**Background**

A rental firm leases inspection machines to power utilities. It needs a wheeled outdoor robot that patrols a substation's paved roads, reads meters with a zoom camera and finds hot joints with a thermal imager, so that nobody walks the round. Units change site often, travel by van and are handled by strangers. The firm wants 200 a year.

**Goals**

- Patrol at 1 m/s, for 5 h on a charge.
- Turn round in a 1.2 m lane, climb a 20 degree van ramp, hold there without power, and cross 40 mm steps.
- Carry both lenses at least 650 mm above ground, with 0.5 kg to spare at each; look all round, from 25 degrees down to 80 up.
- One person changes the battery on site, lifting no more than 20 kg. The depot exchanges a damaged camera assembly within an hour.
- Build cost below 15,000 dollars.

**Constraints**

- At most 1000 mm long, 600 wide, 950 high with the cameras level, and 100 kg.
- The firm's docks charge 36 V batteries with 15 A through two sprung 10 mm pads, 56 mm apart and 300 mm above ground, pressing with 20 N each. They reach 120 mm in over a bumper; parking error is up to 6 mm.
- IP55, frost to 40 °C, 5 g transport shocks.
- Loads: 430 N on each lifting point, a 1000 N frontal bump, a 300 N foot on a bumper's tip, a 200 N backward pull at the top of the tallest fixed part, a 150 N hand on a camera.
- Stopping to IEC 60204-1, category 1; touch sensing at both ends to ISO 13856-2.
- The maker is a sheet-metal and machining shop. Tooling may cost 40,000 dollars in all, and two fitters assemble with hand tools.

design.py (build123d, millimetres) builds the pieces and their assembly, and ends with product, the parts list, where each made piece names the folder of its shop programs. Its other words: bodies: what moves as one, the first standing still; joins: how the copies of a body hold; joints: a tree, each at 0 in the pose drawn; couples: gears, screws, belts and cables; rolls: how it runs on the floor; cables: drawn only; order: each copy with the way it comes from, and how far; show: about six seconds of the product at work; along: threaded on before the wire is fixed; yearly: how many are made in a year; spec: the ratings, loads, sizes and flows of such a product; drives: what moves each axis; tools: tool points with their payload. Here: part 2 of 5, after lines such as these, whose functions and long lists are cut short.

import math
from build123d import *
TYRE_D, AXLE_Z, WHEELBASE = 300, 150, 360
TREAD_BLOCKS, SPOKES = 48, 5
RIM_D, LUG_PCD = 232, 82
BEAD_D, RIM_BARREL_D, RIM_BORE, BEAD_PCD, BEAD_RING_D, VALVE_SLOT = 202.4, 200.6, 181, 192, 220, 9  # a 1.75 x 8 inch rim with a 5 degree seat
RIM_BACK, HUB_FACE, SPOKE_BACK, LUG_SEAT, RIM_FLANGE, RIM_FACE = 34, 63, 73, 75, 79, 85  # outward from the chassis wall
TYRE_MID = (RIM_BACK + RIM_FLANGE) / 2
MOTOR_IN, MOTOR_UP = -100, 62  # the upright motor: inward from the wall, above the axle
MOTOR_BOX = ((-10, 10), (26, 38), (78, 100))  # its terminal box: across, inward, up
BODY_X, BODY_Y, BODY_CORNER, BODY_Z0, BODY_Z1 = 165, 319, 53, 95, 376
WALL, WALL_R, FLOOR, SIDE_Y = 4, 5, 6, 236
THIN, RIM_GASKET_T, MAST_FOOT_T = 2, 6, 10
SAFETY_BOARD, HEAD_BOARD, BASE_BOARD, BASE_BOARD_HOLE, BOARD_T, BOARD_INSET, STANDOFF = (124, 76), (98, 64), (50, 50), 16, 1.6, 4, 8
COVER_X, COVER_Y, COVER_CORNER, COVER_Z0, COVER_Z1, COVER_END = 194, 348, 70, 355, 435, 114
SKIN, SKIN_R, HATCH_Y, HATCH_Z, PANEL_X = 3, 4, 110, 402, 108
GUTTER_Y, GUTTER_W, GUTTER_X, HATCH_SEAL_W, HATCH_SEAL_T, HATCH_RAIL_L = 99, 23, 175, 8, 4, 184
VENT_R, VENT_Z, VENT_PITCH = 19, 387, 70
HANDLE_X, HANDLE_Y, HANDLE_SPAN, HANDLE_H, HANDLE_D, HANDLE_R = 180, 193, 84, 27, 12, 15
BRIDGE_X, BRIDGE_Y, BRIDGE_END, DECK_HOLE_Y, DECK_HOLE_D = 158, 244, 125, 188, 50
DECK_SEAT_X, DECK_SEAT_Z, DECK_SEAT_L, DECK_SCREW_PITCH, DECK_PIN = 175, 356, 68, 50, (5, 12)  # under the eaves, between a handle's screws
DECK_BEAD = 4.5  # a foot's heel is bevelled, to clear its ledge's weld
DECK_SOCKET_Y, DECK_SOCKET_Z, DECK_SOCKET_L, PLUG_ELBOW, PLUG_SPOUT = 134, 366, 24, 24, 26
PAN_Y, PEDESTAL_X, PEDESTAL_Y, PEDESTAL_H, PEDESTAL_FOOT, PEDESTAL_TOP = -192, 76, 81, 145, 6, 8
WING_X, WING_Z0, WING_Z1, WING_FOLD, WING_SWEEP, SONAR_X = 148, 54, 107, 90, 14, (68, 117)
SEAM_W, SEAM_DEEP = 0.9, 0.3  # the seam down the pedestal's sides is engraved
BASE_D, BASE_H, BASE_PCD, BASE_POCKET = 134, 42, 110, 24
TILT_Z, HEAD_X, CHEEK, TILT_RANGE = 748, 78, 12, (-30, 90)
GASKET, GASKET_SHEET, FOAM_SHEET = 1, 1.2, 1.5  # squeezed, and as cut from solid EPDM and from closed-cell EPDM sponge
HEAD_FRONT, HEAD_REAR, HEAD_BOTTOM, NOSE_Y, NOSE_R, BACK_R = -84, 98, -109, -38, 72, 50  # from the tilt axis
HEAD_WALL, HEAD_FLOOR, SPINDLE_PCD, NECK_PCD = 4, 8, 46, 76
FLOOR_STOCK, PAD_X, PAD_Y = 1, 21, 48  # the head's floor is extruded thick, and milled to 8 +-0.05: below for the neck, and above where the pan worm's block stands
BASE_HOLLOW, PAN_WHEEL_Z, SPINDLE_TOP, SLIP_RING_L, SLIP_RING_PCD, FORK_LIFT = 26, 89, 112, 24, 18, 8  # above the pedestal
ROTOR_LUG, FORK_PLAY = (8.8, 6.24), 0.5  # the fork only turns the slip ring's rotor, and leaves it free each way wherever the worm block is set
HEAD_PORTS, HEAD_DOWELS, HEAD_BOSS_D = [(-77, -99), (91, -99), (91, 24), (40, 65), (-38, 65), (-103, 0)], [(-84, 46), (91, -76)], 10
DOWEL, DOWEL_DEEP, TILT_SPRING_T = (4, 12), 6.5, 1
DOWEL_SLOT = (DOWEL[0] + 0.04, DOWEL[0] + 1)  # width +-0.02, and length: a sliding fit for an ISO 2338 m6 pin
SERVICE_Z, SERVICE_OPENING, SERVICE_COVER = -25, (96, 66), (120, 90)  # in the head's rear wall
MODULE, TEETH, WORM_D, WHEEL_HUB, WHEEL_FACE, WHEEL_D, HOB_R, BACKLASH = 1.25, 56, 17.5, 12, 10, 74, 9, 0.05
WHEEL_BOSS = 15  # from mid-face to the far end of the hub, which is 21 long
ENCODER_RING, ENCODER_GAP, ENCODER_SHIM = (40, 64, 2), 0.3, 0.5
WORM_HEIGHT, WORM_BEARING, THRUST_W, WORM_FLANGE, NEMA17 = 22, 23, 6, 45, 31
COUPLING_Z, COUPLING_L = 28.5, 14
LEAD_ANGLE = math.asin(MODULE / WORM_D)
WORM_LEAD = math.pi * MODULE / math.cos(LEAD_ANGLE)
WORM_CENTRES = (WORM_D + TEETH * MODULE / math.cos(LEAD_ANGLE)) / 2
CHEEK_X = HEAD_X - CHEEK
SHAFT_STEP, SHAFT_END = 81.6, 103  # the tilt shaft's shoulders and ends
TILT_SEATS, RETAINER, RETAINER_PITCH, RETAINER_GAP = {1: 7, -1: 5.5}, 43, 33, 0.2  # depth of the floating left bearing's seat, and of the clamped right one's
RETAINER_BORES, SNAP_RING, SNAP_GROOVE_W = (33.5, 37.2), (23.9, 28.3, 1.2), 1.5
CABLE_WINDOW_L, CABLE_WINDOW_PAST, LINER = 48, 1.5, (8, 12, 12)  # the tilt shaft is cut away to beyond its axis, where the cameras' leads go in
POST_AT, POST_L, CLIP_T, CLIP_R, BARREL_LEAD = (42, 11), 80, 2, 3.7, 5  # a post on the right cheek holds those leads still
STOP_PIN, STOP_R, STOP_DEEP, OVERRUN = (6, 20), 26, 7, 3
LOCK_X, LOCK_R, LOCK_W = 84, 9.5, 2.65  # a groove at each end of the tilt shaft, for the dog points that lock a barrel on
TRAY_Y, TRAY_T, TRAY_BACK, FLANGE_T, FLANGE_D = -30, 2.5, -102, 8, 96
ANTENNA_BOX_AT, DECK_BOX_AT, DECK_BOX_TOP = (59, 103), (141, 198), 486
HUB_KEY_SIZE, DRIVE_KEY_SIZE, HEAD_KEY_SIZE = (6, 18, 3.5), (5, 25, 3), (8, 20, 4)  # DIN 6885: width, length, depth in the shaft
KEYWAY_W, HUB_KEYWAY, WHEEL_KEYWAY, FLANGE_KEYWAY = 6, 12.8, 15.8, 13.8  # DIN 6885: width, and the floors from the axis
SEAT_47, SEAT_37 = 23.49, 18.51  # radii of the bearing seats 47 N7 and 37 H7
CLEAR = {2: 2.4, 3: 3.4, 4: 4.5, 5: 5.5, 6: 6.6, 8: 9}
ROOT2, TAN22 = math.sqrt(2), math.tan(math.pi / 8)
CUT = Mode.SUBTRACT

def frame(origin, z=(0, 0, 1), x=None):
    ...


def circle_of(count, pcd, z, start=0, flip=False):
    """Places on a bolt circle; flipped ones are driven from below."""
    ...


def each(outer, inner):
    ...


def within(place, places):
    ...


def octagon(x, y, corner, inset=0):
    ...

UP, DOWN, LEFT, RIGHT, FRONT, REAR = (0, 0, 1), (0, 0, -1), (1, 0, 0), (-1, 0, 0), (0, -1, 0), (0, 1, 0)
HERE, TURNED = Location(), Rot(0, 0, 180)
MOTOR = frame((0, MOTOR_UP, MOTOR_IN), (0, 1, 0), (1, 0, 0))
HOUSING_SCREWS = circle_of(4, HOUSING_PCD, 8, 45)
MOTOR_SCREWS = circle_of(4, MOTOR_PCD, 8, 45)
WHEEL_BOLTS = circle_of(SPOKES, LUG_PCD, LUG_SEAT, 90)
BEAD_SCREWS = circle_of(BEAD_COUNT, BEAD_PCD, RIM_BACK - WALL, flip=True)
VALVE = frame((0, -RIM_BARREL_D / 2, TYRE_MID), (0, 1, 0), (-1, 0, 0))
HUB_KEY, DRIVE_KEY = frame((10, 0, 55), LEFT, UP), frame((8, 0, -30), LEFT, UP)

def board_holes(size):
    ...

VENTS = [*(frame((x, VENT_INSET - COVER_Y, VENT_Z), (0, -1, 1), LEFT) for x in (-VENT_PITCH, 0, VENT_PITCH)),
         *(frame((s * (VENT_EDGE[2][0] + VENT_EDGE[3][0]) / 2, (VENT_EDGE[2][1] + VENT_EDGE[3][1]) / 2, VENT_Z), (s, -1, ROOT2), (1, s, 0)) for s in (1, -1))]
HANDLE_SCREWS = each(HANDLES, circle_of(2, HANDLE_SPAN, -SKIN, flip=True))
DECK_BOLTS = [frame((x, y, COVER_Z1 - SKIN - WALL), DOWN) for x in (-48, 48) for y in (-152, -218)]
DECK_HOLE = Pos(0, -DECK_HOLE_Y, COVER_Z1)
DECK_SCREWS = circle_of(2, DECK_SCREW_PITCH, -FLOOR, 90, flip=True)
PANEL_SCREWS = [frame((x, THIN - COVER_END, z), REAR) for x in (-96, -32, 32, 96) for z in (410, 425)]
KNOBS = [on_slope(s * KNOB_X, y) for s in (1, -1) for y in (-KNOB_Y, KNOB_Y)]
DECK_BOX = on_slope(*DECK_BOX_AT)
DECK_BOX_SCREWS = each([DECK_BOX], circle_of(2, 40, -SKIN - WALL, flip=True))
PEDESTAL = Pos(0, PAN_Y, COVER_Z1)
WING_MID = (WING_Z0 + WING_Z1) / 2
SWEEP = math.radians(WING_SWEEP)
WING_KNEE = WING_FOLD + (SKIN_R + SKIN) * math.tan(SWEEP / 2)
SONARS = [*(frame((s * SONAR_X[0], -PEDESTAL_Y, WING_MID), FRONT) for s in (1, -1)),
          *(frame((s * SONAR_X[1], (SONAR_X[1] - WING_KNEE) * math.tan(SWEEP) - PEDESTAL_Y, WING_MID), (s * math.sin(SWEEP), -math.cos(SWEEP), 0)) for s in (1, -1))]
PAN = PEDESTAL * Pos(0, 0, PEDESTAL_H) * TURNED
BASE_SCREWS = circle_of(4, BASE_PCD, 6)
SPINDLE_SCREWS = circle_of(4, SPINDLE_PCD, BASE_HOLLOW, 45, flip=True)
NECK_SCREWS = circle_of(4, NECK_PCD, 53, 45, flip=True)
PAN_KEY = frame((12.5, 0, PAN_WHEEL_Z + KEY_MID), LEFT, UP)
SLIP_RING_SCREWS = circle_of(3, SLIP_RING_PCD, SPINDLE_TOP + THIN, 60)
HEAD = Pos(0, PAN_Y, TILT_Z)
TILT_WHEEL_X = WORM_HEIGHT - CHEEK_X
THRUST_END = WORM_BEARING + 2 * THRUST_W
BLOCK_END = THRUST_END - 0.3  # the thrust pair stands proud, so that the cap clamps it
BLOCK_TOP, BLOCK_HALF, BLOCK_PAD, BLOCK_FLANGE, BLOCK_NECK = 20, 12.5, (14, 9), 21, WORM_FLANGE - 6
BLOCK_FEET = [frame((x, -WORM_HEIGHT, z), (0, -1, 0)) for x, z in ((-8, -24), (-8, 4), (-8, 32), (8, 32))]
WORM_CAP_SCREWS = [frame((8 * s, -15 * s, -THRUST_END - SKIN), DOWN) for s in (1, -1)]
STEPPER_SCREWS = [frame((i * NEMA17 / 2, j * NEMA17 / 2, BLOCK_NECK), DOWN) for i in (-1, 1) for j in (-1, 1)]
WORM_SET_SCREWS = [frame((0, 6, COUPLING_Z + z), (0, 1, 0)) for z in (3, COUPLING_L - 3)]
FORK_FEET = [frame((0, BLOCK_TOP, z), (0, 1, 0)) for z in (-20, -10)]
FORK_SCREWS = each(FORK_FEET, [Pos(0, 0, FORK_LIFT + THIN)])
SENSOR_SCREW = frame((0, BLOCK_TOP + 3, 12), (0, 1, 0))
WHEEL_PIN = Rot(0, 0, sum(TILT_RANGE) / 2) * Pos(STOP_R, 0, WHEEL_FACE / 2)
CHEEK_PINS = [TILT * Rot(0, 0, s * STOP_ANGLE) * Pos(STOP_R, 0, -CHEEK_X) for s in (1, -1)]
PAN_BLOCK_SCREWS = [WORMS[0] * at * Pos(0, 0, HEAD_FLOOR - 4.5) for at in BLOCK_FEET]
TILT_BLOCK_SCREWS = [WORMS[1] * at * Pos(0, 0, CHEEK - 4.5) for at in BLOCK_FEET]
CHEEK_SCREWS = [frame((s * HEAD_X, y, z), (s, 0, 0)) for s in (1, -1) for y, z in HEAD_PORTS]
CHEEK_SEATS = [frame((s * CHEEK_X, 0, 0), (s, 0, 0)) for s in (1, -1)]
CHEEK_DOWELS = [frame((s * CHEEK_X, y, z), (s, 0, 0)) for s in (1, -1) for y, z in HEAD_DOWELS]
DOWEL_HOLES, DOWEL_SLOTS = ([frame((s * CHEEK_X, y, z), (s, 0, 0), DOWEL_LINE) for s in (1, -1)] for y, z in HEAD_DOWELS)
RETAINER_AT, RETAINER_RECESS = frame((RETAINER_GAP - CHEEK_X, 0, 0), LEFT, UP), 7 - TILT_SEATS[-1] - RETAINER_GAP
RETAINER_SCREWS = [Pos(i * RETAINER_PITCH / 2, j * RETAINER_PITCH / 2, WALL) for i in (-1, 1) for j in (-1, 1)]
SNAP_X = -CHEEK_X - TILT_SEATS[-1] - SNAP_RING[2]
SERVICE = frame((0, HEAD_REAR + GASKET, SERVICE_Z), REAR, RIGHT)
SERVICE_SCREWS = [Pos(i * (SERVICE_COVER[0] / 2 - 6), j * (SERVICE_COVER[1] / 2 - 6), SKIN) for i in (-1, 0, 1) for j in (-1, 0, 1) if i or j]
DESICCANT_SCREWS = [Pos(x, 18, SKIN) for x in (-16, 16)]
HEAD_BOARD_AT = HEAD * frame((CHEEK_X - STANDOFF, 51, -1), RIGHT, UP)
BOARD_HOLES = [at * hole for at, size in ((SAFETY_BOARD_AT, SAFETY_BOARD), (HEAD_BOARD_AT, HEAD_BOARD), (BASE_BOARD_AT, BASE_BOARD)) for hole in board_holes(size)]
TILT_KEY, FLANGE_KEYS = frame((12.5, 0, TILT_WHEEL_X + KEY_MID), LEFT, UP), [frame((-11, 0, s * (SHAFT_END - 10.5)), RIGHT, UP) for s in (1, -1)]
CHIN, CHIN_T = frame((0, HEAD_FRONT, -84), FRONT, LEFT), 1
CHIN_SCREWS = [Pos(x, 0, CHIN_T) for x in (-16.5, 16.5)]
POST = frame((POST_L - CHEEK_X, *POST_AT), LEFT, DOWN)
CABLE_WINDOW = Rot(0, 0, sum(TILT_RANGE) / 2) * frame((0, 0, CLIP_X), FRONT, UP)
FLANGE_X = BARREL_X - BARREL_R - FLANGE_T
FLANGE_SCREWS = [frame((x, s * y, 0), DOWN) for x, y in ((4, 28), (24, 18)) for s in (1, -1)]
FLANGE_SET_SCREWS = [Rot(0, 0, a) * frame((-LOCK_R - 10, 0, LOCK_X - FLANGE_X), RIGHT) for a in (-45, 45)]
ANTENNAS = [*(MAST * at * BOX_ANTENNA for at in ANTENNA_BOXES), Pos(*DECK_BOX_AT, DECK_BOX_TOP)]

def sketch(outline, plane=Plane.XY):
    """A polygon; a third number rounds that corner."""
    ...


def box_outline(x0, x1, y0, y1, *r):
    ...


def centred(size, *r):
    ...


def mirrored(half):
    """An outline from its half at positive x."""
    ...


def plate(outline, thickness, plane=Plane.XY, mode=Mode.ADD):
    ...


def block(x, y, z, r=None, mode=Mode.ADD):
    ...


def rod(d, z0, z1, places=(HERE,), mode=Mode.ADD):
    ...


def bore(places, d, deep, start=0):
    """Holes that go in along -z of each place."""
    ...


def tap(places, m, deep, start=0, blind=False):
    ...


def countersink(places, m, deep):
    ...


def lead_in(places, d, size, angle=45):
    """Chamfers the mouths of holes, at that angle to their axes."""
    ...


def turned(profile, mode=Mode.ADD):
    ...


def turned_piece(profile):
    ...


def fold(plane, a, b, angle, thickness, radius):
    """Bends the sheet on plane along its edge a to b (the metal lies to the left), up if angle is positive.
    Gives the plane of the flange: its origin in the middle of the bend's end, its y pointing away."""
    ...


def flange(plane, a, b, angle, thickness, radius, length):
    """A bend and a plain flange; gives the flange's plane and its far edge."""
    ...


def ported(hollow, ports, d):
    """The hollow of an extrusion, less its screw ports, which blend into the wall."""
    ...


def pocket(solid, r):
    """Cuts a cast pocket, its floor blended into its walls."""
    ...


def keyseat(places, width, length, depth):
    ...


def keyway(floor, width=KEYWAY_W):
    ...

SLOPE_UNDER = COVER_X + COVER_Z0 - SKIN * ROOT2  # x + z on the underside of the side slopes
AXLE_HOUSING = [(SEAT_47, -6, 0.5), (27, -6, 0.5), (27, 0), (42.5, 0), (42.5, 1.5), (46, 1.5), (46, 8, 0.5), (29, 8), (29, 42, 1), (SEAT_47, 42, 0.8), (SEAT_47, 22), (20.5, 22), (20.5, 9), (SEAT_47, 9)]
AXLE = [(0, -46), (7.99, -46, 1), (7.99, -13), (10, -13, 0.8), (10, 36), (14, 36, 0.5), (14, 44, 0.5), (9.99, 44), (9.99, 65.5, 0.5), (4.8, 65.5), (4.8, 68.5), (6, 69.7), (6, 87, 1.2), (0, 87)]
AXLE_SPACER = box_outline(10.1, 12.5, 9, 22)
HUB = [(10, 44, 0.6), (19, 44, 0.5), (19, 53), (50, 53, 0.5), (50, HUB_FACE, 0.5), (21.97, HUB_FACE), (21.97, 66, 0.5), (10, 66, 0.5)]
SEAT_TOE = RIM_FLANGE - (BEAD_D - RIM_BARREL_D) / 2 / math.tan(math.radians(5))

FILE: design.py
RIM = [(22, HUB_FACE), (52, HUB_FACE), (55, SPOKE_BACK), (RIM_BORE / 2, SPOKE_BACK), (RIM_BORE / 2 + 1.5, RIM_BACK), (RIM_BARREL_D / 2, RIM_BACK, 0.8), (RIM_BARREL_D / 2, SEAT_TOE),
       (BEAD_D / 2, RIM_FLANGE), (BEAD_RING_D / 2, RIM_FLANGE), (RIM_D / 2, 84), (RIM_D / 2 - 0.2, 88), (113.5, 90), (107, 90), (103, 86), (50, RIM_FACE), (22, RIM_FACE, 0.5)]
CAP_GROOVE = (20.4, 79.5, 82.1)  # floor and flanks for the O-ring that holds the hub cap in
HUB_CAP = [(16, 77), (21.9, 77, 0.8), (21.9, RIM_FACE), (27, RIM_FACE), (27, 88), (24, 90.5), (14, 91.5), (0, 91.5), (0, 88), (16, 88)]
PRY_NOTCH, PRY_NOTCH_SIZE = Pos(28.5, 0, 91.5), (7, 12, 7)


def make_axle_housing():
    with BuildPart() as p:
        turned(AXLE_HOUSING)
        bore(HOUSING_SCREWS, CLEAR[6], 8)
    return p.part


def make_axle():
    with BuildPart() as p:
        turned(AXLE)
        keyseat([HUB_KEY], *HUB_KEY_SIZE)
        keyseat([DRIVE_KEY], *DRIVE_KEY_SIZE)
    return p.part


def make_axle_spacer():
    return turned_piece(AXLE_SPACER)


def make_hub():
    with BuildPart() as p:
        turned(HUB)
        keyway(HUB_KEYWAY)
        tap(WHEEL_BOLTS, 8, 25, LUG_SEAT - HUB_FACE)
    return p.part


def rim_window(outline, z0, z1, turn):
    """A drafted opening that widens toward the face."""
    grown = [(x + (z1 - z0) * math.copysign(0.05, x) * (x != 0), y + (z1 - z0) * math.copysign(0.05, y - 70), r) for x, y, r in outline]
    pocket(Solid.make_loft([(Rot(0, 0, turn) * sketch(o, Plane.XY.offset(z))).wire() for o, z in ((outline, z0), (grown, z1))], ruled=True), 1.6)


def rim_casting(profile):
    """Five twin spokes, with a wide window between the pairs and a narrow one in each."""
    with BuildPart() as p:
        turned(profile)
        with BuildSketch(Plane.XZ) as crown:
            with BuildLine():
                ThreePointArc((50, RIM_FACE), (78, 89), (103, 86))
                Polyline((103, 86), (103, 80), (50, 80), (50, RIM_FACE))
            make_face()
        revolve(crown.sketch, Axis.Z)
        fillet([p.edges().filter_by(GeomType.CIRCLE).sort_by_distance((0, r, z))[0] for r, z in ((RIM_BORE / 2, SPOKE_BACK), (103, 86))], 2)
        for k in range(SPOKES):
            rim_window([(3.5, 51, 2), (27.5, 83, 4), (0, 88, 50), (-27.5, 83, 4), (-3.5, 51, 2)], 59.5, 92, 360 * (k + 0.5) / SPOKES)
            rim_window([(6, 57, 2), (6.5, 78, 2), (-6.5, 78, 2), (-6, 57, 2)], 60, 92, 360 * k / SPOKES)
            rim_window([(8, 56, 2), (10, 100, 2), (-10, 100, 2), (-8, 56, 2)], 83, 92, 360 * k / SPOKES)
    return p.part


def make_rim():
    with BuildPart() as p:
        add(rim_casting(RIM))
        bore(WHEEL_BOLTS, 17, 0, -15)
        bore(WHEEL_BOLTS, CLEAR[8], LUG_SEAT - HUB_FACE)
        bore(circle_of(SPOKES, 70, RIM_FACE, -90), 5, RIM_FACE - HUB_FACE)
        tap(BEAD_SCREWS, 4, WALL + 9, WALL, blind=True)
        keyseat([Rot(0, 0, -90) * Pos(BEAD_PCD / 2, 0, RIM_BACK) * Rot(180, 0, 0)], VALVE_SLOT, 3 * VALVE_SLOT, TYRE_MID + VALVE_SLOT / 2 - RIM_BACK)
    return p.part


def make_bead_ring():
    with BuildPart() as p:
        rod(BEAD_RING_D, RIM_BACK - WALL, RIM_BACK)
        rod(BEAD_PCD - 14, RIM_BACK - WALL, RIM_BACK, mode=CUT)
        bore(BEAD_SCREWS, CLEAR[4], WALL)
    return p.part


def make_hub_cap():
    with BuildPart() as p:
        turned(HUB_CAP)
        turned(box_outline(CAP_GROOVE[0], 22, *CAP_GROOVE[1:]), CUT)
        keyseat([PRY_NOTCH], *PRY_NOTCH_SIZE)
    return p.part


def make_tyre():
    """Tyre and inner tube as one; the beads are 0.3 tight on the taper."""
    r, toe, mid, half = TYRE_D / 2, RIM_BARREL_D / 2, TYRE_MID, RIM_FLANGE - TYRE_MID
    side = [(toe, half - 7), (BEAD_D / 2 - 0.3, half), (BEAD_RING_D / 2, half), (RIM_D / 2, half + 5), (117, half + 5), (120, half + 11, 4), (133, 37, 25), (r - 2.5, 32, 9), (r, 14, 40)]
    inside = [(toe + 2, half - 8), (110, half - 7, 4), (130, 30, 8), (r - 6, 24, 8)]
    outline, hollow = ([(a, mid + s * b, *c) for s in (1, -1) for a, b, *c in points[::s]] for points in (side, inside))
    with BuildPart() as p:
        revolve(sketch(outline, Plane.XZ), Axis.Z)
        revolve(sketch(hollow, Plane.XZ), Axis.Z, mode=CUT)
        bore([VALVE], 8, 3, -1)
        for z in (-17, -6, 6, 17):
            turned(box_outline(r - 2.5, r + 1, mid + z - 1, mid + z + 1), CUT)
        with Locations(*[at * Pos(0, 0, s * 31) for s in (1, -1) for at in circle_of(TREAD_BLOCKS, TYRE_D - 2, mid, 90 * s / TREAD_BLOCKS)]):
            Box(10, 5, 17, mode=CUT)
    return p.part


def make_valve():  # TR87 with its cap; it points out through a wide window
    with BuildPart() as p:
        with BuildLine(Plane.YZ) as path:
            FilletPolyline((0, -2), (0, 25), (26, 25), radius=8)
        with BuildSketch(Plane.XY.offset(-2)):
            Circle(4)
        sweep(path=path.line)
    return p.part


def make_reducer_case():
    with BuildPart() as p:
        block((-35, 35), (-35, 35), (-18, -WALL), 6)
        rod(60, -70, -18)
        block((-30, 30), (-30, MOTOR_UP), (MOTOR_IN - 30, MOTOR_IN + 30), 3)
        for d, z in ((54.1, -6.5), (36, -13), (28.1, -50), (12.1, MOTOR_IN + 6)):
            rod(d, z, 0, mode=CUT)
        rod(41, MOTOR_IN + 5, MOTOR_IN + 14.1, mode=CUT)
        for d, deep in ((50.05, 3.5), (24.1, 34), (20.2, MOTOR_UP - 11)):
            bore([MOTOR], d, deep)
        tap(HOUSING_SCREWS, 6, 26, 12)
        tap(each([MOTOR], MOTOR_SCREWS), 5, 20, 8)
    return p.part


def make_reducer_output():
    with BuildPart() as p:
        turned([(0, MOTOR_IN + 6), (11.8, MOTOR_IN + 6), (19.8, MOTOR_IN + 10), (19.8, MOTOR_IN + 14), (6, MOTOR_IN + 14), (6, -49.9), (14, -49.9), (14, -13.1), (8, -13.1, 0.5), (8, -47), (0, -47)])
        block((0, 10.3), (-2.5, 2.5), (-47, -13), mode=CUT)
    return p.part


def make_reducer_input():
    with BuildPart() as p:
        turned([(0, 12 - MOTOR_UP), (5.9, 12 - MOTOR_UP), (9.9, 20 - MOTOR_UP), (9.9, -33.9), (12, -33.9), (12, -5), (7, -5, 0.5), (7, -31), (0, -31)])
    return p.part


def make_wheel_motor():  # 60 mm servo flange
    with BuildPart() as p:
        block((-30, 30), (-30, 30), (0, 8), 4)
        turned([(7.05, -3), (25, -3, 0.5), (25, 0), (29, 0), (29, 72), (28, 72), (28, 74), (29, 74), (29, 106), (26, 106), (26, 128, 3), (0, 128), (0, 60), (7.05, 60)])
        rod(14.1, -3, 60, mode=CUT)
        block(*MOTOR_BOX, 2)
        bore(MOTOR_SCREWS, CLEAR[5], 8)
    return p.part


def make_wheel_motor_rotor():
    with BuildPart() as p:
        turned([(0, -30), (7, -30, 0.5), (7, 59.9), (0, 59.9)])
    return p.part


# ---------------------------------------------------------------- covers
COVER_SETBACK = (SKIN_R + SKIN) * TAN22


def cover(rear):
    """A flat top with five facets folded down; their mitres are welded and ground, and the bridge is welded in."""
    rise = COVER_Z1 - COVER_Z0
    corners = octagon(COVER_X, COVER_Y, COVER_CORNER, rise + COVER_SETBACK)[:4]
    top = [(corners[0][0], -COVER_END), *corners, (corners[3][0], -COVER_END)]
    sheet, length, flare, relief = Plane.XY.offset(COVER_Z1 - SKIN), rise * ROOT2 - COVER_SETBACK, TAN22 / ROOT2, 1.2
    shoulder = relief + SKIN_R * TAN22 * (TAN22 + flare) - 0.15
    with BuildPart() as p:
        plate(top, SKIN, sheet)
        for k, (a, b) in enumerate(zip(top, top[1:])):
            mitre_a, mitre_b = k > 0, k < 4
            way = (Vector(b) - Vector(a)).normalized()
            a, b = Vector(a) + way * relief * mitre_a, Vector(b) - way * relief * mitre_b
            half, facet = (b - a).length / 2, fold(sheet, a, b, -45, SKIN, SKIN_R)
            plate([(-half - shoulder * mitre_b, 0), (half + shoulder * mitre_a, 0), (half + (shoulder + length * flare) * mitre_a, length),
                   (-half - (shoulder + length * flare) * mitre_b, length)], SKIN, facet)
        for at in VENTS:
            with BuildSketch(Plane(at)):
                Circle(VENT_R)
                split(bisect_by=Plane.ZX)
            extrude(amount=-SKIN, mode=CUT)
        bore(HANDLE_SCREWS, CLEAR[5], SKIN)
        bore(DECK_BOLTS, CLEAR[6], WALL + SKIN)
        bore([DECK_HOLE], DECK_HOLE_D, SKIN)
        if rear:
            bore(each([TURNED], DECK_BOX_SCREWS), CLEAR[4], WALL + SKIN)
            bore([TURNED * DECK_BOX], 10, SKIN)
    return p.part


def make_front_cover():
    return cover(rear=False)


def make_rear_cover():
    return cover(rear=True)


def make_hatch():
    x, y, sheet = COVER_X + COVER_Z0 - HATCH_Z - COVER_SETBACK, HATCH_Y, Plane.XY.offset(HATCH_Z - SKIN)
    with BuildPart() as p:
        plate(box_outline(-x, x, -y, y), SKIN, sheet)
        for s in (1, -1):
            flange(sheet, (s * x, -s * y), (s * x, s * y), -45, SKIN, SKIN_R, (HATCH_Z - COVER_Z0) * ROOT2 - COVER_SETBACK)
        bore(KNOBS, 7, SKIN)
    return p.part


# Under each end of the hatch lies a gutter with two foam strips, one for the hatch and one for the deck, both squeezed by a third.
# The rain that enters the seam runs off between them, and out over the side walls
GUTTER_Z = HATCH_Z - SKIN - (SLOPE_UNDER - BODY_X - BODY_Z1) / ROOT2
GUTTER_KNEE = BODY_X + BODY_Z1 - GUTTER_Z
HATCH_SEALS = [Pos(0, -GUTTER_Y), Pos(0, HATCH_SEAL_W - GUTTER_Y - GUTTER_W)]


def gutter_strip(sheet, y0, y1, thickness, radius):
    x = GUTTER_KNEE - COVER_SETBACK
    plate(box_outline(-x, x, y0, y1), thickness, sheet)
    for a, b in (((x, y0), (x, y1)), ((-x, y1), (-x, y0))):
        flange(sheet, a, b, -45, thickness, radius, (GUTTER_X - GUTTER_KNEE) * ROOT2 - COVER_SETBACK)


def make_gutter():  # a flange under the deck stiffens it
    sheet, y = Plane.XY.offset(GUTTER_Z - SKIN), -GUTTER_Y - GUTTER_W
    with BuildPart() as p:
        gutter_strip(sheet, y, -GUTTER_Y, SKIN, SKIN_R)
        flange(sheet, (-125, y), (125, y), -90, SKIN, SKIN_R, 10)
    return p.part


def make_hatch_seal():
    with BuildPart() as p:
        gutter_strip(Plane.XY.offset(GUTTER_Z), -HATCH_SEAL_W, 0, HATCH_SEAL_T, SKIN_R + SKIN)
    return p.part


def make_deck_bridge():  # backs the cover, and carries pedestal or mast out to the deck's feet
    top, setback = COVER_Z1 - SKIN, (WALL_R + WALL) * TAN22
    x, sheet = SLOPE_UNDER - top, Plane.XY.offset(top - WALL)
    y0, y1, half = -BRIDGE_Y, -BRIDGE_END, x - setback
    with BuildPart() as p:
        plate(box_outline(-half, half, y0, y1), WALL, sheet)
        for a, b in (((half, y0), (half, y1)), ((-half, y1), (-half, y0))):
            flange(sheet, a, b, -45, WALL, WALL_R, (BRIDGE_X - x) * ROOT2 - setback)
        bore(DECK_BOLTS, CLEAR[6], WALL)
        bore([DECK_HOLE], DECK_HOLE_D, SKIN + WALL)
        bore(each([TURNED], DECK_BOX_SCREWS), CLEAR[4], WALL)
        bore([TURNED * DECK_BOX], 10, SKIN + WALL)
    return p.part


def make_deck_foot():  # welded under the cover's eave while it is pinned to a jig that matches the tub's ledges
    x, slope, top = DECK_SEAT_X - BODY_X - 1, SLOPE_UNDER - DECK_SEAT_X - DECK_SEAT_Z, BODY_Z1 - DECK_SEAT_Z
    with BuildPart() as p:
        plate([(DECK_BEAD - x, 0), (x, 0), (x, slope - x), (slope - top, top), (-x, top), (-x, DECK_BEAD)], DECK_SEAT_L, Plane.XZ.offset(-DECK_SEAT_L / 2))
        tap(DECK_SCREWS, 6, FLOOR + top)
        rod(DECK_PIN[0] + 0.2, 0, top, mode=CUT)
        lead_in([Rot(180, 0, 0)], DECK_PIN[0] + 0.2, 1)
    return p.part


def make_socket_bracket():  # hangs from the deck's bridge
    top = DECK_SOCKET_Z - COVER_Z1 + SKIN + WALL
    with BuildPart() as p:
        plate([(-26, top), (26, top), (15, 15, 8), (-15, 15, 8)], WALL, Plane.XY.offset(-WALL))
        bore([HERE], 18.3, WALL)
    return p.part


def make_deck_socket():  # with a groove for the plug's latches, and a way for its key
    with BuildPart() as p:
        turned([(0, -DECK_SOCKET_L), (9, -DECK_SOCKET_L, 0.5), (9, 0), (11, 0), (11, 2), (7, 2, 0.6), (7, -10), (7.5, -10), (7.5, -13), (0, -13)])
        block((0, 7.8), (-1, 1), (-8, 2), mode=CUT)
    return p.part


def make_deck_plug():  # two latch fingers, which a pull on its sleeve draws in
    with BuildPart() as p:
        turned([(0, -13), (6, -13), (6, 2), (6.5, 2), (6.5, -13), (7, -13), (7, 2), (9.5, 2), (9.5, PLUG_ELBOW + 9, 1), (0, PLUG_ELBOW + 9)])
        for side in (1, -1):
            block((-2, 2), sorted((6.2 * side, 8 * side)), (-13, 2), mode=CUT)
            plate([(y * side, z) for y, z in ((6.5, 2), (6.5, -13), (6.8, -13), (7.3, -11), (7.3, -10), (6.8, -10), (6.8, 2))], 3, Plane.YZ.offset(-1.5))
        block((6.6, 7.7), (-1, 1), (-7, 2))
        rod(15, 0, PLUG_SPOUT, [frame((0, 0, PLUG_ELBOW), LEFT)])
    return p.part


def make_bulkhead():
    low, top = HATCH_Z - SKIN, COVER_Z1 - SKIN
    with BuildPart() as p:
        plate(mirrored([(SLOPE_UNDER - low, low), (SLOPE_UNDER - top, top, 5)]), WALL, Plane.XZ.offset(COVER_END))
        tap(PANEL_SCREWS, 3, THIN + WALL)
    return p.part


def make_step_panel():
    low, top = HATCH_Z + 1, COVER_Z1 - SKIN
    with BuildPart() as p:
        plate(mirrored([(PANEL_X + top - low, low, 2), (PANEL_X, top, 4)]), THIN, Plane.XZ.offset(COVER_END - THIN))
        countersink(PANEL_SCREWS, 3, THIN)
    return p.part


SCOOP_SHEET = Plane((0, 0, 0), LEFT, (0, 1, 1))
SCOOP_DEEP, SCOOP_WALL = 20, 1.5


def scoop_pocket(wall):
    """A half oval that narrows by one degree toward its back."""
    draft = math.tan(math.radians(1))
    with BuildPart() as p:
        for z in (-SCOOP_DEEP - wall, 4):
            with BuildSketch(Plane.XY.offset(z)):
                Ellipse(VENT_R + wall + z * draft, VENT_R / ROOT2 + wall + z * draft)
        loft(ruled=True)
        split(bisect_by=Plane((0, -wall, 0), LEFT, (0, 1, draft)))
        if not wall:
            for y, half in ((3, 14), (7, 11)):
                block((-half, half), (y, y + 2), (-SCOOP_DEEP - SCOOP_WALL, -SCOOP_DEEP))
    return p.part


def make_vent_scoop():
    """A level pocket behind each half-moon opening, with air slots in its back; z points out of the cover."""
    with BuildPart() as p:
        block((-24, 24), (-3.5, 17), (-30, 10), 2)
        split(bisect_by=SCOOP_SHEET.offset(-SCOOP_WALL))
        add(scoop_pocket(SCOOP_WALL))
        split(bisect_by=SCOOP_SHEET, keep=Keep.BOTTOM)
        add(scoop_pocket(0), mode=CUT)
    return p.part


def make_vent_membrane():  # over the scoop's slots, clear of its gate mark
    with BuildPart() as p:
        plate(mirrored([(17, 1.5, 1), (17, 6, 2), (12, 11, 2)]), 0.5, Plane.XY.offset(-SCOOP_DEEP - SCOOP_WALL - 0.5))
    return p.part


def make_handle():
    x = HANDLE_SPAN / 2
    with BuildPart() as p:
        with BuildLine(Plane.XZ) as path:
            FilletPolyline((-x, 0), (-x, HANDLE_H), (x, HANDLE_H), (x, 0), radius=HANDLE_R)
        with BuildSketch():
            with Locations((-x, 0)):
                Circle(HANDLE_D / 2)
        sweep(path=path.line)
        tap(circle_of(2, HANDLE_SPAN, 0, flip=True), 5, 8, blind=True)
    return p.part


def make_star_knob():
    with BuildPart() as p:
        turned([(0, -11), (3, -11, 0.6), (3, 0), (7, 0), (7, 7), (17, 8), (17, 15), (13, 18), (0, 19)])
        rod(16, 5, 20, circle_of(5, 44, 0, 18), CUT)
    return p.part


def make_deck_antenna_box():
    x, y = DECK_BOX_AT
    with BuildPart() as p:
        block((x - 25, x + 25), (y - 28, y + 28), (370, DECK_BOX_TOP), 5)
        block((x - 22.5, x + 22.5), (y - 25.5, y + 25.5), (370, DECK_BOX_TOP - 4), 2.5, CUT)
        rod(13, -SKIN - WALL - 13, 0, DECK_BOX_SCREWS)
        split(bisect_by=Plane(DECK_BOX))
        bore(DECK_BOX_SCREWS, 5, SKIN + WALL + 11)
        bore(ANTENNAS[2:], 10.4, 4)
    return p.part


# ---------------------------------------------------------------- pedestal
def pedestal_cross(reach):
    return mirrored([(PEDESTAL_X, PEDESTAL_FOOT), (PEDESTAL_X, WING_Z0), (reach, WING_Z0), (reach, WING_Z1), (PEDESTAL_X, WING_Z1), (PEDESTAL_X, PEDESTAL_H)])


def wing_edges(x):
    return ((x, WING_Z0), (x, WING_Z1)), ((-x, WING_Z1), (-x, WING_Z0))


def make_pedestal_foot():
    with BuildPart() as p:
        block((-PEDESTAL_X - 3, PEDESTAL_X + 3), (-PEDESTAL_Y, PEDESTAL_Y), (0, PEDESTAL_FOOT), 3)
        rod(74, 0, PEDESTAL_FOOT, mode=CUT)
        tap(within(PEDESTAL, DECK_BOLTS), 6, 20)
    return p.part


def make_pedestal_front():
    sheet = Plane((0, -PEDESTAL_Y, 0), RIGHT, REAR)
    with BuildPart() as p:
        plate(pedestal_cross(WING_FOLD), SKIN, sheet)
        for a, b in wing_edges(WING_FOLD):
            flange(sheet, a, b, WING_SWEEP, SKIN, SKIN_R, (WING_X - WING_KNEE) / math.cos(SWEEP) - (WING_KNEE - WING_FOLD))
        bore(SONARS, 18, SKIN)  # M18 x 1
    return p.part


def seam(x):
    """An upright line on the face at that x."""
    block(sorted((x, x - math.copysign(SEAM_DEEP, x))), (-SEAM_W / 2, SEAM_W / 2), (0, PEDESTAL_H), mode=CUT)


def pedestal_back_blank():
    sheet, setback = Plane((0, PEDESTAL_Y, 0), LEFT, FRONT), SKIN_R + SKIN
    with BuildPart() as p:
        plate(pedestal_cross(WING_X - setback), SKIN, sheet)
        for a, b in wing_edges(WING_X - setback):
            flange(sheet, a, b, 90, SKIN, SKIN_R, 2 * PEDESTAL_Y - setback - SKIN - (WING_X - WING_KNEE) * math.tan(SWEEP))
    return p.part


def make_pedestal_back():
    with BuildPart() as p:
        add(pedestal_back_blank())
        seam(WING_X)
        seam(-WING_X)
    return p.part


def pedestal_side_blank():
    y = PEDESTAL_Y - SKIN
    with BuildPart() as p:
        plate(mirrored([(y, PEDESTAL_FOOT), (y, WING_MID - 16), (16, WING_MID - 16, 8), (16, WING_MID + 16, 8), (y, WING_MID + 16), (y, PEDESTAL_H)]), SKIN, Plane.YZ.offset(-SKIN / 2))
    return p.part


def make_pedestal_side():
    with BuildPart() as p:
        add(pedestal_side_blank())
        seam(SKIN / 2)
    return p.part


def make_wing_plate():
    x, y = WING_X - SKIN, PEDESTAL_Y - SKIN
    with BuildPart() as p:
        plate([(PEDESTAL_X, -y), (WING_FOLD, -y), (x, (x - WING_FOLD) * math.tan(SWEEP) - y), (x, y, SKIN_R + 0.5), (PEDESTAL_X, y)], SKIN, Plane.XY.offset(-SKIN / 2))
    return p.part


def make_pedestal_top():
    x, y = PEDESTAL_X - SKIN, PEDESTAL_Y - SKIN
    with BuildPart() as p:
        block((-x, x), (-y, y), (-PEDESTAL_TOP, 0))
        rod(74, -PEDESTAL_TOP, 0, mode=CUT)
        tap(BASE_SCREWS, 6, 20)
    return p.part


# ---------------------------------------------------------------- pan and tilt
PAN_BASE = [(40, 1.5), (43, 1.5), (43, 0), (BASE_D / 2, 0, 0.5), (BASE_D / 2, BASE_H, 2.5), (31, BASE_H, 0.5), (31, 36), (17, 36), (17, 34.5), (14, 34.5), (14, BASE_HOLLOW), (40, BASE_HOLLOW)]
# Flange, seal seat, seats for two 6005 bearings and the wheel, M25 x 1.5
PAN_SPINDLE = [(6.3, 36, 0.5), (30.97, 36, 0.5), (30.97, 47, 0.5), (15, 47), (15, 55, 0.5), (12.5, 55), (12.5, SPINDLE_TOP, 1), (6.3, SPINDLE_TOP, 0.3)]
NECK = [(SEAT_47, 48, 0.8), (31, 48, 0.5), (31, 53), (44, 53, 0.5), (44, 57.5), (41, 57.5), (41, 59), (28.97, 59), (28.97, 81, 0.5), (SEAT_47, 81, 0.5), (SEAT_47, 69), (20.5, 69), (20.5, 67), (SEAT_47, 67)]
PAN_SPACER = box_outline(12.55, 15.5, 0, 2)  # ground to the neck's rib, so that the bearings have no play
TILT_SPACER = box_outline(12.55, 14.3, 7 - CHEEK_X - TILT_SEATS[-1], TILT_WHEEL_X - WHEEL_HUB / 2)
TILT_NUT_X = TILT_WHEEL_X + WHEEL_BOSS
TILT_COLLAR, TILT_THREAD_END = (TILT_NUT_X + 0.5, CHEEK_X - TILT_SPRING_T), TILT_NUT_X + 10

# Flange seat, seat of seal, bearing and wheel, M30 x 1.5, collar, seat of bearing and seal, flange seat
TILT_SHAFT = [(6, -SHAFT_END, 0.5), (10.99, -SHAFT_END, 0.5), (10.99, -SHAFT_STEP), (12.5, -SHAFT_STEP, 0.6), (12.5, TILT_COLLAR[0]), (15, TILT_COLLAR[0], 0.5), (15, TILT_THREAD_END - 1),
              (14, TILT_THREAD_END), (14, TILT_COLLAR[1]), (12.5, TILT_COLLAR[1]), (12.5, SHAFT_STEP, 0.6), (10.99, SHAFT_STEP), (10.99, SHAFT_END, 0.5), (6, SHAFT_END, 0.5)]
FLANGE_GLAND = SHAFT_STEP - FLANGE_X  # a 25 x 2 O-ring here keeps the rain from the keyway
TILT_FLANGE = [(14.15, 0, 0.3), (FLANGE_D / 2, 0, 0.5), (FLANGE_D / 2, FLANGE_T), (15.97, FLANGE_T), (15.97, SHAFT_END - FLANGE_X, 0.5), (11, SHAFT_END - FLANGE_X, 0.4),
               (11, FLANGE_GLAND), (14.15, FLANGE_GLAND)]
WORM_HALF, WORM_TIP, WORM_ROOT = 14, WORM_D / 2 + MODULE, WORM_D / 2 - 1.25 * MODULE
WORM_NUT, WORM_STUB = -THRUST_END - 6, (WORM_BEARING + 5, WORM_BEARING + 11)
# M10 x 1, seat of the thrust pair, worm, seat of the floating bearing, stub for the coupling
WORM = [(0, WORM_NUT), (5, WORM_NUT, 0.7), (5, -THRUST_END + 0.5), (4.2, -THRUST_END + 0.5), (4.2, -THRUST_END + 2), (6, -THRUST_END + 2, 0.4), (6, -WORM_BEARING), (7.1, -WORM_BEARING), (7.1, -WORM_HALF),
        (WORM_TIP, -WORM_HALF, 1), (WORM_TIP, WORM_HALF, 1), (7.1, WORM_HALF), (7.1, WORM_BEARING), (6, WORM_BEARING), (6, WORM_STUB[0], 0.4), (2.49, WORM_STUB[0]), (2.49, WORM_STUB[1], 0.3), (0, WORM_STUB[1])]
WHEEL_R = WORM_CENTRES - WORM_D / 2
RING_SEAT = ENCODER_RING[0] / 2 - 0.02
WHEEL_BLANK = [(12.51, -WHEEL_HUB / 2, 0.4), (RING_SEAT, -WHEEL_HUB / 2), (RING_SEAT, -WHEEL_FACE / 2), (WHEEL_D / 2, -WHEEL_FACE / 2), (WHEEL_D / 2, WHEEL_FACE / 2),
               (RING_SEAT, WHEEL_FACE / 2), (RING_SEAT, WHEEL_BOSS, 0.5), (12.51, WHEEL_BOSS, 0.4)]


def make_pan_base():
    with BuildPart() as p:
        turned(PAN_BASE)
        for at in BASE_SCREWS:
            with BuildSketch(Plane(at)):
                with Locations((15, 0)):
                    SlotCenterToCenter(30, BASE_POCKET)
            extrude(amount=BASE_H, mode=CUT)
        bore(BASE_SCREWS, CLEAR[6], 6)
        bore(SPINDLE_SCREWS, CLEAR[5], 10)
        tap(within(PAN, BOARD_HOLES[8:]), 3, STANDOFF + 6.8, blind=True)
    return p.part


def make_pan_spindle():
    with BuildPart() as p:
        turned(PAN_SPINDLE)
        keyseat([PAN_KEY], *HEAD_KEY_SIZE)
        tap(SPINDLE_SCREWS, 5, 21)
        tap(SLIP_RING_SCREWS, 2, THIN + 4, blind=True)
    return p.part


def make_neck():
    with BuildPart() as p:
        turned(NECK)
        countersink(NECK_SCREWS, 4, 6)
    return p.part


def make_pan_spacer():
    return turned_piece(PAN_SPACER)


def make_tilt_spacer():
    return turned_piece(TILT_SPACER)


def make_worm():
    """One right-hand start with 20 degree flanks."""
    flank, over = math.tan(math.radians(20)), WORM_TIP + 0.2
    gap = [(r, s * (WORM_LEAD / 4 + (r - WORM_D / 2) * flank)) for r, s in ((WORM_ROOT, -1), (over, -1), (over, 1), (WORM_ROOT, 1))]
    with BuildPart(mode=Mode.PRIVATE) as groove:
        sweep(sketch(gap, Plane.XZ), Edge.make_helix(WORM_LEAD, WORM_LEAD, WORM_D / 2), is_frenet=True)
    with BuildPart() as p:
        turned(WORM)
        for k in range(-5, 4):
            add(Pos(0, 0, (k + 0.5) * WORM_LEAD) * groove.part, mode=CUT)
        block((-3, 3), (2, 3), (WORM_STUB[0] + 1, WORM_STUB[1]), mode=CUT)
    return p.part


def throat(z):
    """How far the teeth rise toward the wheel's faces, as they wrap round the worm."""
    return HOB_R - math.sqrt(HOB_R ** 2 - z ** 2)


def tooth_gap(z):
    """The section of one involute gap, that far from mid-face."""
    slope = math.tan(math.radians(20)) * (1 - throat(z) / HOB_R)
    base, involute = WHEEL_R * math.cos(math.atan(slope)), lambda a: math.tan(a) - a
    half = lambda r: math.pi / 2 / TEETH + (BACKLASH / 2 - throat(z) * slope) / WHEEL_R - involute(math.atan(slope)) + involute(math.acos(base / r))
    point = lambda r, s: (r * math.cos(a := z * math.tan(LEAD_ANGLE) / WHEEL_R + s * half(r)), r * math.sin(a))
    radii = [WHEEL_R + throat(z) + k * 1.25 * MODULE for k in (-1, 0, 1)]
    with BuildSketch(Plane.XY.offset(z)) as gap:
        with BuildLine():
            for s, r in ((1, radii[0]), (-1, radii[2])):
                ThreePointArc(*(point(radius, s) for radius in radii))
                Line(point(r, 1), point(r, -1))
        make_face()
    return gap.sketch


def make_worm_wheel():
    """A throated wheel: the worm bears along a line across each tooth."""
    with BuildPart(mode=Mode.PRIVATE) as gap:
        loft([tooth_gap(k * (WHEEL_FACE + 0.2) / 6) for k in range(-3, 4)])
    with BuildPart() as p:
        turned(WHEEL_BLANK)
        Torus(WHEEL_R + MODULE + HOB_R, HOB_R, mode=CUT)
        with PolarLocations(0, TEETH):
            add(gap.part, mode=CUT)
        keyway(WHEEL_KEYWAY, HEAD_KEY_SIZE[0])
        bore([WHEEL_PIN], STOP_PIN[0], WHEEL_FACE)
    return p.part


def make_worm_block():  # a clamped pair of 7901 bearings, a floating 6801 and a NEMA 17 face
    with BuildPart() as p:
        plate(mirrored([(BLOCK_HALF, -BLOCK_END), (BLOCK_HALF, BLOCK_NECK), (BLOCK_FLANGE, BLOCK_NECK), (BLOCK_FLANGE, WORM_FLANGE)]), WORM_HEIGHT + BLOCK_TOP, Plane((0, BLOCK_TOP, 0), LEFT, (0, -1, 0)))
        block((-BLOCK_PAD[0], BLOCK_PAD[0]), (-BLOCK_PAD[1], BLOCK_PAD[1]), (-BLOCK_END, -WORM_BEARING))
        turned([(0, -BLOCK_END), (12.4, -BLOCK_END), (12, 0.4 - BLOCK_END), (12, -WORM_BEARING), (10.5, -WORM_BEARING), (10.5, WORM_FLANGE - 2.5), (11.05, WORM_FLANGE - 2.5), (11.05, WORM_FLANGE),
                (0, WORM_FLANGE)], CUT)
        plate(box_outline(-7.5, 7.5, -WORM_BEARING, WORM_BEARING, 4.5), 10, Plane.YZ.offset(5), CUT)
        bore(WORM_SET_SCREWS, 4, 0, -BLOCK_TOP)
        bore(STEPPER_SCREWS, CLEAR[3], 6)
        tap(BLOCK_FEET, 4, 7.5, blind=True)
        tap(WORM_CAP_SCREWS, 3, SKIN + 8, SKIN, blind=True)
        tap(FORK_FEET, 3, 5.5, blind=True)
        tap([SENSOR_SCREW], 3, 9, 3, blind=True)
    return p.part


def make_worm_cap():
    with BuildPart() as p:
        block((-BLOCK_PAD[0], BLOCK_PAD[0]), (-20, 20), (-THRUST_END - SKIN, -THRUST_END), 2)
        rod(20.5, -THRUST_END - SKIN, -THRUST_END, mode=CUT)
        bore(WORM_CAP_SCREWS, CLEAR[3], SKIN)
    return p.part


def make_coupling():
    with BuildPart() as p:
        rod(12, COUPLING_Z, COUPLING_Z + COUPLING_L)
        for z in (COUPLING_Z, COUPLING_Z + COUPLING_L - 6):
            rod(5, z, z + 6, mode=CUT)
        tap(WORM_SET_SCREWS, 3, 5)
    return p.part


def make_slip_ring_fork():  # turns the slip ring's rotor with the head
    x, low = WORM_CENTRES, BLOCK_TOP + FORK_LIFT
    floor, flank = (size / 2 + FORK_PLAY for size in ROTOR_LUG)
    with BuildPart() as p:
        plate([(-6, -26, 3), (8, -26, 3), (x + 7, -9, 2), (x + 7, 9, 2), (x - 12, 9, 3), (x - 20, 0, 3), (-6, -4, 3)], THIN, Plane((0, low + THIN, 0), LEFT, (0, -1, 0)))
        block((x - floor, x + 10), (low, low + THIN), (-flank, flank), mode=CUT)
        bore(FORK_SCREWS, CLEAR[3], THIN)
    return p.part


def head_outline(wall=0, floor=0):
    """The head seen from the side: a round nose over a box."""
    r, front, rear, bottom = NOSE_R - wall, HEAD_FRONT + wall, HEAD_REAR - wall, HEAD_BOTTOM + floor
    chin, foot = (front, -math.sqrt(r ** 2 - (front - NOSE_Y) ** 2)), 0 if wall else 7
    with BuildSketch(Plane.YZ) as s:
        with BuildLine():
            ThreePointArc((NOSE_Y, r), (NOSE_Y - r, 0), chin)
            Polyline(chin, *dict.fromkeys([(front, bottom + foot), (front + foot, bottom), (rear - foot, bottom), (rear, bottom + foot)]), (rear, NOSE_R - BACK_R))
            RadiusArc((rear, NOSE_R - BACK_R), (HEAD_REAR - BACK_R, r), wall - BACK_R)
            Line((HEAD_REAR - BACK_R, r), (NOSE_Y, r))
        make_face()
    return s.sketch


def head_section(half):
    """The extruded wall with its bosses for screws and dowels, and the stock on both sides of its floor."""
    with BuildPart() as p:
        extrude(head_outline(), half, both=True)
        extrude(ported(head_outline(HEAD_WALL, HEAD_FLOOR), [frame((0, y, z), LEFT) for y, z in HEAD_PORTS + HEAD_DOWELS], HEAD_BOSS_D), half, both=True, mode=CUT)
        block((-half, half), (-PAD_Y, PAD_Y), (HEAD_BOTTOM - FLOOR_STOCK, HEAD_BOTTOM + HEAD_FLOOR + FLOOR_STOCK))
    return p.part


def make_head_shell():
    floor = HEAD_BOTTOM + HEAD_FLOOR
    with BuildPart() as p:
        add(head_section(CHEEK_X))
        block((-CHEEK_X, CHEEK_X), (-PAD_Y, PAD_Y), (HEAD_BOTTOM - FLOOR_STOCK, HEAD_BOTTOM), mode=CUT)
        block((PAD_X, CHEEK_X), (-PAD_Y, PAD_Y), (floor, floor + FLOOR_STOCK), mode=CUT)
        rod(58, HEAD_BOTTOM, floor + FLOOR_STOCK, mode=CUT)
        tap(within(HEAD, each([PAN], NECK_SCREWS)), 4, 6 + HEAD_FLOOR + FLOOR_STOCK)
        bore(within(HEAD, PAN_BLOCK_SCREWS), CLEAR[4], HEAD_FLOOR - 4.5)
        bore(within(HEAD, PAN_BLOCK_SCREWS), 8, 0, -4.5)
        tap(CHEEK_SCREWS, 4, 22, blind=True)
        bore(DOWEL_HOLES, DOWEL[0], DOWEL_DEEP)
        bore(DOWEL_HOLES, DOWEL[0] - 0.2, DOWEL_DEEP + 1)
        keyseat(DOWEL_SLOTS, *DOWEL_SLOT, DOWEL_DEEP)
        plate(centred(SERVICE_OPENING, 6), HEAD_WALL, Plane(SERVICE).offset(-GASKET - HEAD_WALL), CUT)
        tap(each([SERVICE], SERVICE_SCREWS), 3, SKIN + GASKET + HEAD_WALL)
        tap(each([CHIN], CHIN_SCREWS), 3, CHIN_T + HEAD_WALL)
    return p.part


def head_band():
    """A strip round the head's outline, as wide as its wall."""
    with BuildSketch(Plane.YZ) as s:
        add(Plane.YZ.to_local_coords(head_outline().face()))
        offset(amount=-HEAD_WALL, mode=CUT)
    return s.sketch


def make_head_gasket():  # it lies in a rebate of the cheek, which itself stands on the shell's bosses
    with BuildPart() as p:
        extrude(head_band(), GASKET_SHEET / 2, both=True)
    return p.part


def make_service_cover():  # behind it lie the head board's plugs, the slip ring and both worms
    with BuildPart() as p:
        plate(centred(SERVICE_COVER, 6), SKIN)
        bore([*SERVICE_SCREWS, *DESICCANT_SCREWS], CLEAR[3], SKIN)
    return p.part


def make_service_gasket():
    sheet = Plane.XY.offset(-(GASKET + FOAM_SHEET) / 2)
    with BuildPart() as p:
        plate(centred(SERVICE_COVER, 6), FOAM_SHEET, sheet)
        plate(centred(SERVICE_OPENING, 6), FOAM_SHEET, sheet, CUT)
        bore(SERVICE_SCREWS, CLEAR[3], 2 * SKIN)
    return p.part


def make_chin_plate():
    with BuildPart() as p:
        plate(centred((42, 10), 2), CHIN_T)
        bore(CHIN_SCREWS, CLEAR[3], CHIN_T)
    return p.part


CHEEK_BORES = {side: [(0, 0), (SEAT_37 + 0.5, 0), (SEAT_37, 0.5), (SEAT_37, deep), (16.5, deep), (16.5, 8), (17.5, 8), (17.5, CHEEK - 0.5), (18, CHEEK), (0, CHEEK)]
               for side, deep in TILT_SEATS.items()}
CHEEK_POCKET, CHEEK_NOSE = 8, [(-40, 56, 8), (-66, 46, 8), (-94, 14, 8), (-94, -14, 8), (-72, -46, 8), (-72, -91, 8), (-40, -91, 8)]
CHEEK_POCKETS = {1: [CHEEK_NOSE, box_outline(-34, 14, 26, 58, 8), box_outline(-34, 14, -91, -26, 8), box_outline(31, 71, -91, 56, 8)],
                 -1: [CHEEK_NOSE, box_outline(-34, 71, 26, 58, 8), box_outline(-34, 83, -91, -68, 8), box_outline(50, 83, -62, 20, 8)]}


def cheek(side):
    """An end plate of the head, with seats for a 6805 bearing and a 25 x 35 lip seal."""
    seat = CHEEK_SEATS[side < 0]
    with BuildPart() as p:
        extrude(Pos(side * CHEEK_X, 0, 0) * head_outline(), CHEEK, dir=(side, 0, 0))
        revolve(sketch(CHEEK_BORES[side], Plane(seat * Rot(90, 0, 0))), Axis.X, mode=CUT)
        extrude(Pos(side * CHEEK_X, 0, 0) * head_band(), GASKET, dir=(side, 0, 0), mode=CUT)
        for outline in CHEEK_POCKETS[side]:
            extrude(sketch(outline, Plane.YZ.offset(side * CHEEK_X)), side * CHEEK_POCKET, dir=LEFT, mode=CUT)
        rod(DOWEL[0], 0, DOWEL_DEEP, CHEEK_DOWELS, CUT)
        rod(DOWEL[0] - 0.2, 0, DOWEL_DEEP + 1, CHEEK_DOWELS, CUT)
        countersink(CHEEK_SCREWS[:6] if side > 0 else CHEEK_SCREWS[6:], 4, CHEEK)
        if side > 0:
            tap(within(HEAD, each([HEAD_BOARD_AT], board_holes(HEAD_BOARD))), 3, STANDOFF + 7, blind=True)
        else:
            bore(within(HEAD, TILT_BLOCK_SCREWS), CLEAR[4], CHEEK)
            bore(within(HEAD, TILT_BLOCK_SCREWS), 8, 0, -4.5)
            bore(within(HEAD, CHEEK_PINS), STOP_PIN[0], STOP_DEEP)
            tap(each([RETAINER_AT], RETAINER_SCREWS), 3, WALL + RETAINER_GAP + 7, blind=True)
            tap([POST], 4, POST_L + 7.5, blind=True)
    return p.part


def make_left_cheek():
    return cheek(1)


def make_right_cheek():
    return cheek(-1)


def make_bearing_retainer():  # it stands just off the cheek, so that it bears on the outer ring
    with BuildPart() as p:
        plate(centred((RETAINER, RETAINER), 5), WALL)
        rod(RETAINER_BORES[0], 0, WALL, mode=CUT)
        rod(RETAINER_BORES[1], 0, RETAINER_RECESS, mode=CUT)
        countersink(RETAINER_SCREWS, 3, WALL)
    return p.part


def make_tilt_shaft():
    with BuildPart() as p:
        turned(TILT_SHAFT)
        for z in (-LOCK_X, LOCK_X):
            turned(box_outline(LOCK_R, 12, z - LOCK_W / 2, z + LOCK_W / 2), CUT)
        keyseat([TILT_KEY], *HEAD_KEY_SIZE)
        keyseat(FLANGE_KEYS, *HUB_KEY_SIZE)
        turned(box_outline(SNAP_RING[0] / 2, 13, SNAP_X, SNAP_X + SNAP_GROOVE_W), CUT)
        plate(box_outline(-CABLE_WINDOW_L / 2, CABLE_WINDOW_L / 2, -CABLE_WINDOW_PAST, 20, 1.5), 40, Plane(CABLE_WINDOW * Rot(90, 0, 0)).offset(-20), CUT)
    return p.part


def make_lead_clip():
    loop = frame((POST_AT[1], 0, CLIP_R), REAR)
    with BuildPart() as p:
        block((-5, POST_AT[1]), (-5, 5), (0, CLIP_T))
        rod(2 * CLIP_R - 0.2, -5, 5, [loop])
        rod(BARREL_LEAD, -5, 5, [loop], CUT)
        rod(CLEAR[4], 0, CLIP_T, mode=CUT)
    return p.part


def make_tilt_flange():
    with BuildPart() as p:
        turned(TILT_FLANGE)
        keyway(FLANGE_KEYWAY)
        countersink(FLANGE_SCREWS, 4, FLANGE_T)
        tap(FLANGE_SET_SCREWS, 4, 10, -2)
        bore(FLANGE_SET_SCREWS, CLEAR[4], -2, -30)
    return p.part


def make_stepper():  # NEMA 17
    with BuildPart() as p:
        plate(octagon(21, 21, 4), 40, Plane.XY.offset(WORM_FLANGE))
        rod(22, WORM_FLANGE - 2, WORM_FLANGE)
        block((-8, 8), (21, 27), (WORM_FLANGE + 28, WORM_FLANGE + 38))
        rod(5.1, WORM_FLANGE - 2, WORM_FLANGE + 30, mode=CUT)
        tap(STEPPER_SCREWS, 3, 11, 6)
    return p.part


def make_stepper_rotor():
    with BuildPart() as p:
        rod(4.98, WORM_FLANGE - 8, WORM_FLANGE + 29.9)
        block((-3, 3), (2, 3), (WORM_FLANGE - 8, WORM_FLANGE - 3), mode=CUT)
    return p.part


def make_encoder_head():
    foot, nose = BLOCK_TOP + ENCODER_SHIM, WHEEL_FACE / 2 + ENCODER_RING[2] + ENCODER_GAP
    with BuildPart() as p:
        plate([(-5, foot), (13, foot), (13, nose), (20, nose), (20, BLOCK_TOP + 3), (-5, BLOCK_TOP + 3)], 10, Plane.XY.offset(7))
        bore([SENSOR_SCREW], CLEAR[3], 3)
    return p.part


def make_encoder_shim():  # peeled until the read head stands 0.3 off its ring
    with BuildPart() as p:
        block((-5, BLOCK_HALF), (BLOCK_TOP, BLOCK_TOP + ENCODER_SHIM), (7, 17))
        bore([SENSOR_SCREW], CLEAR[3], 3)
    return p.part
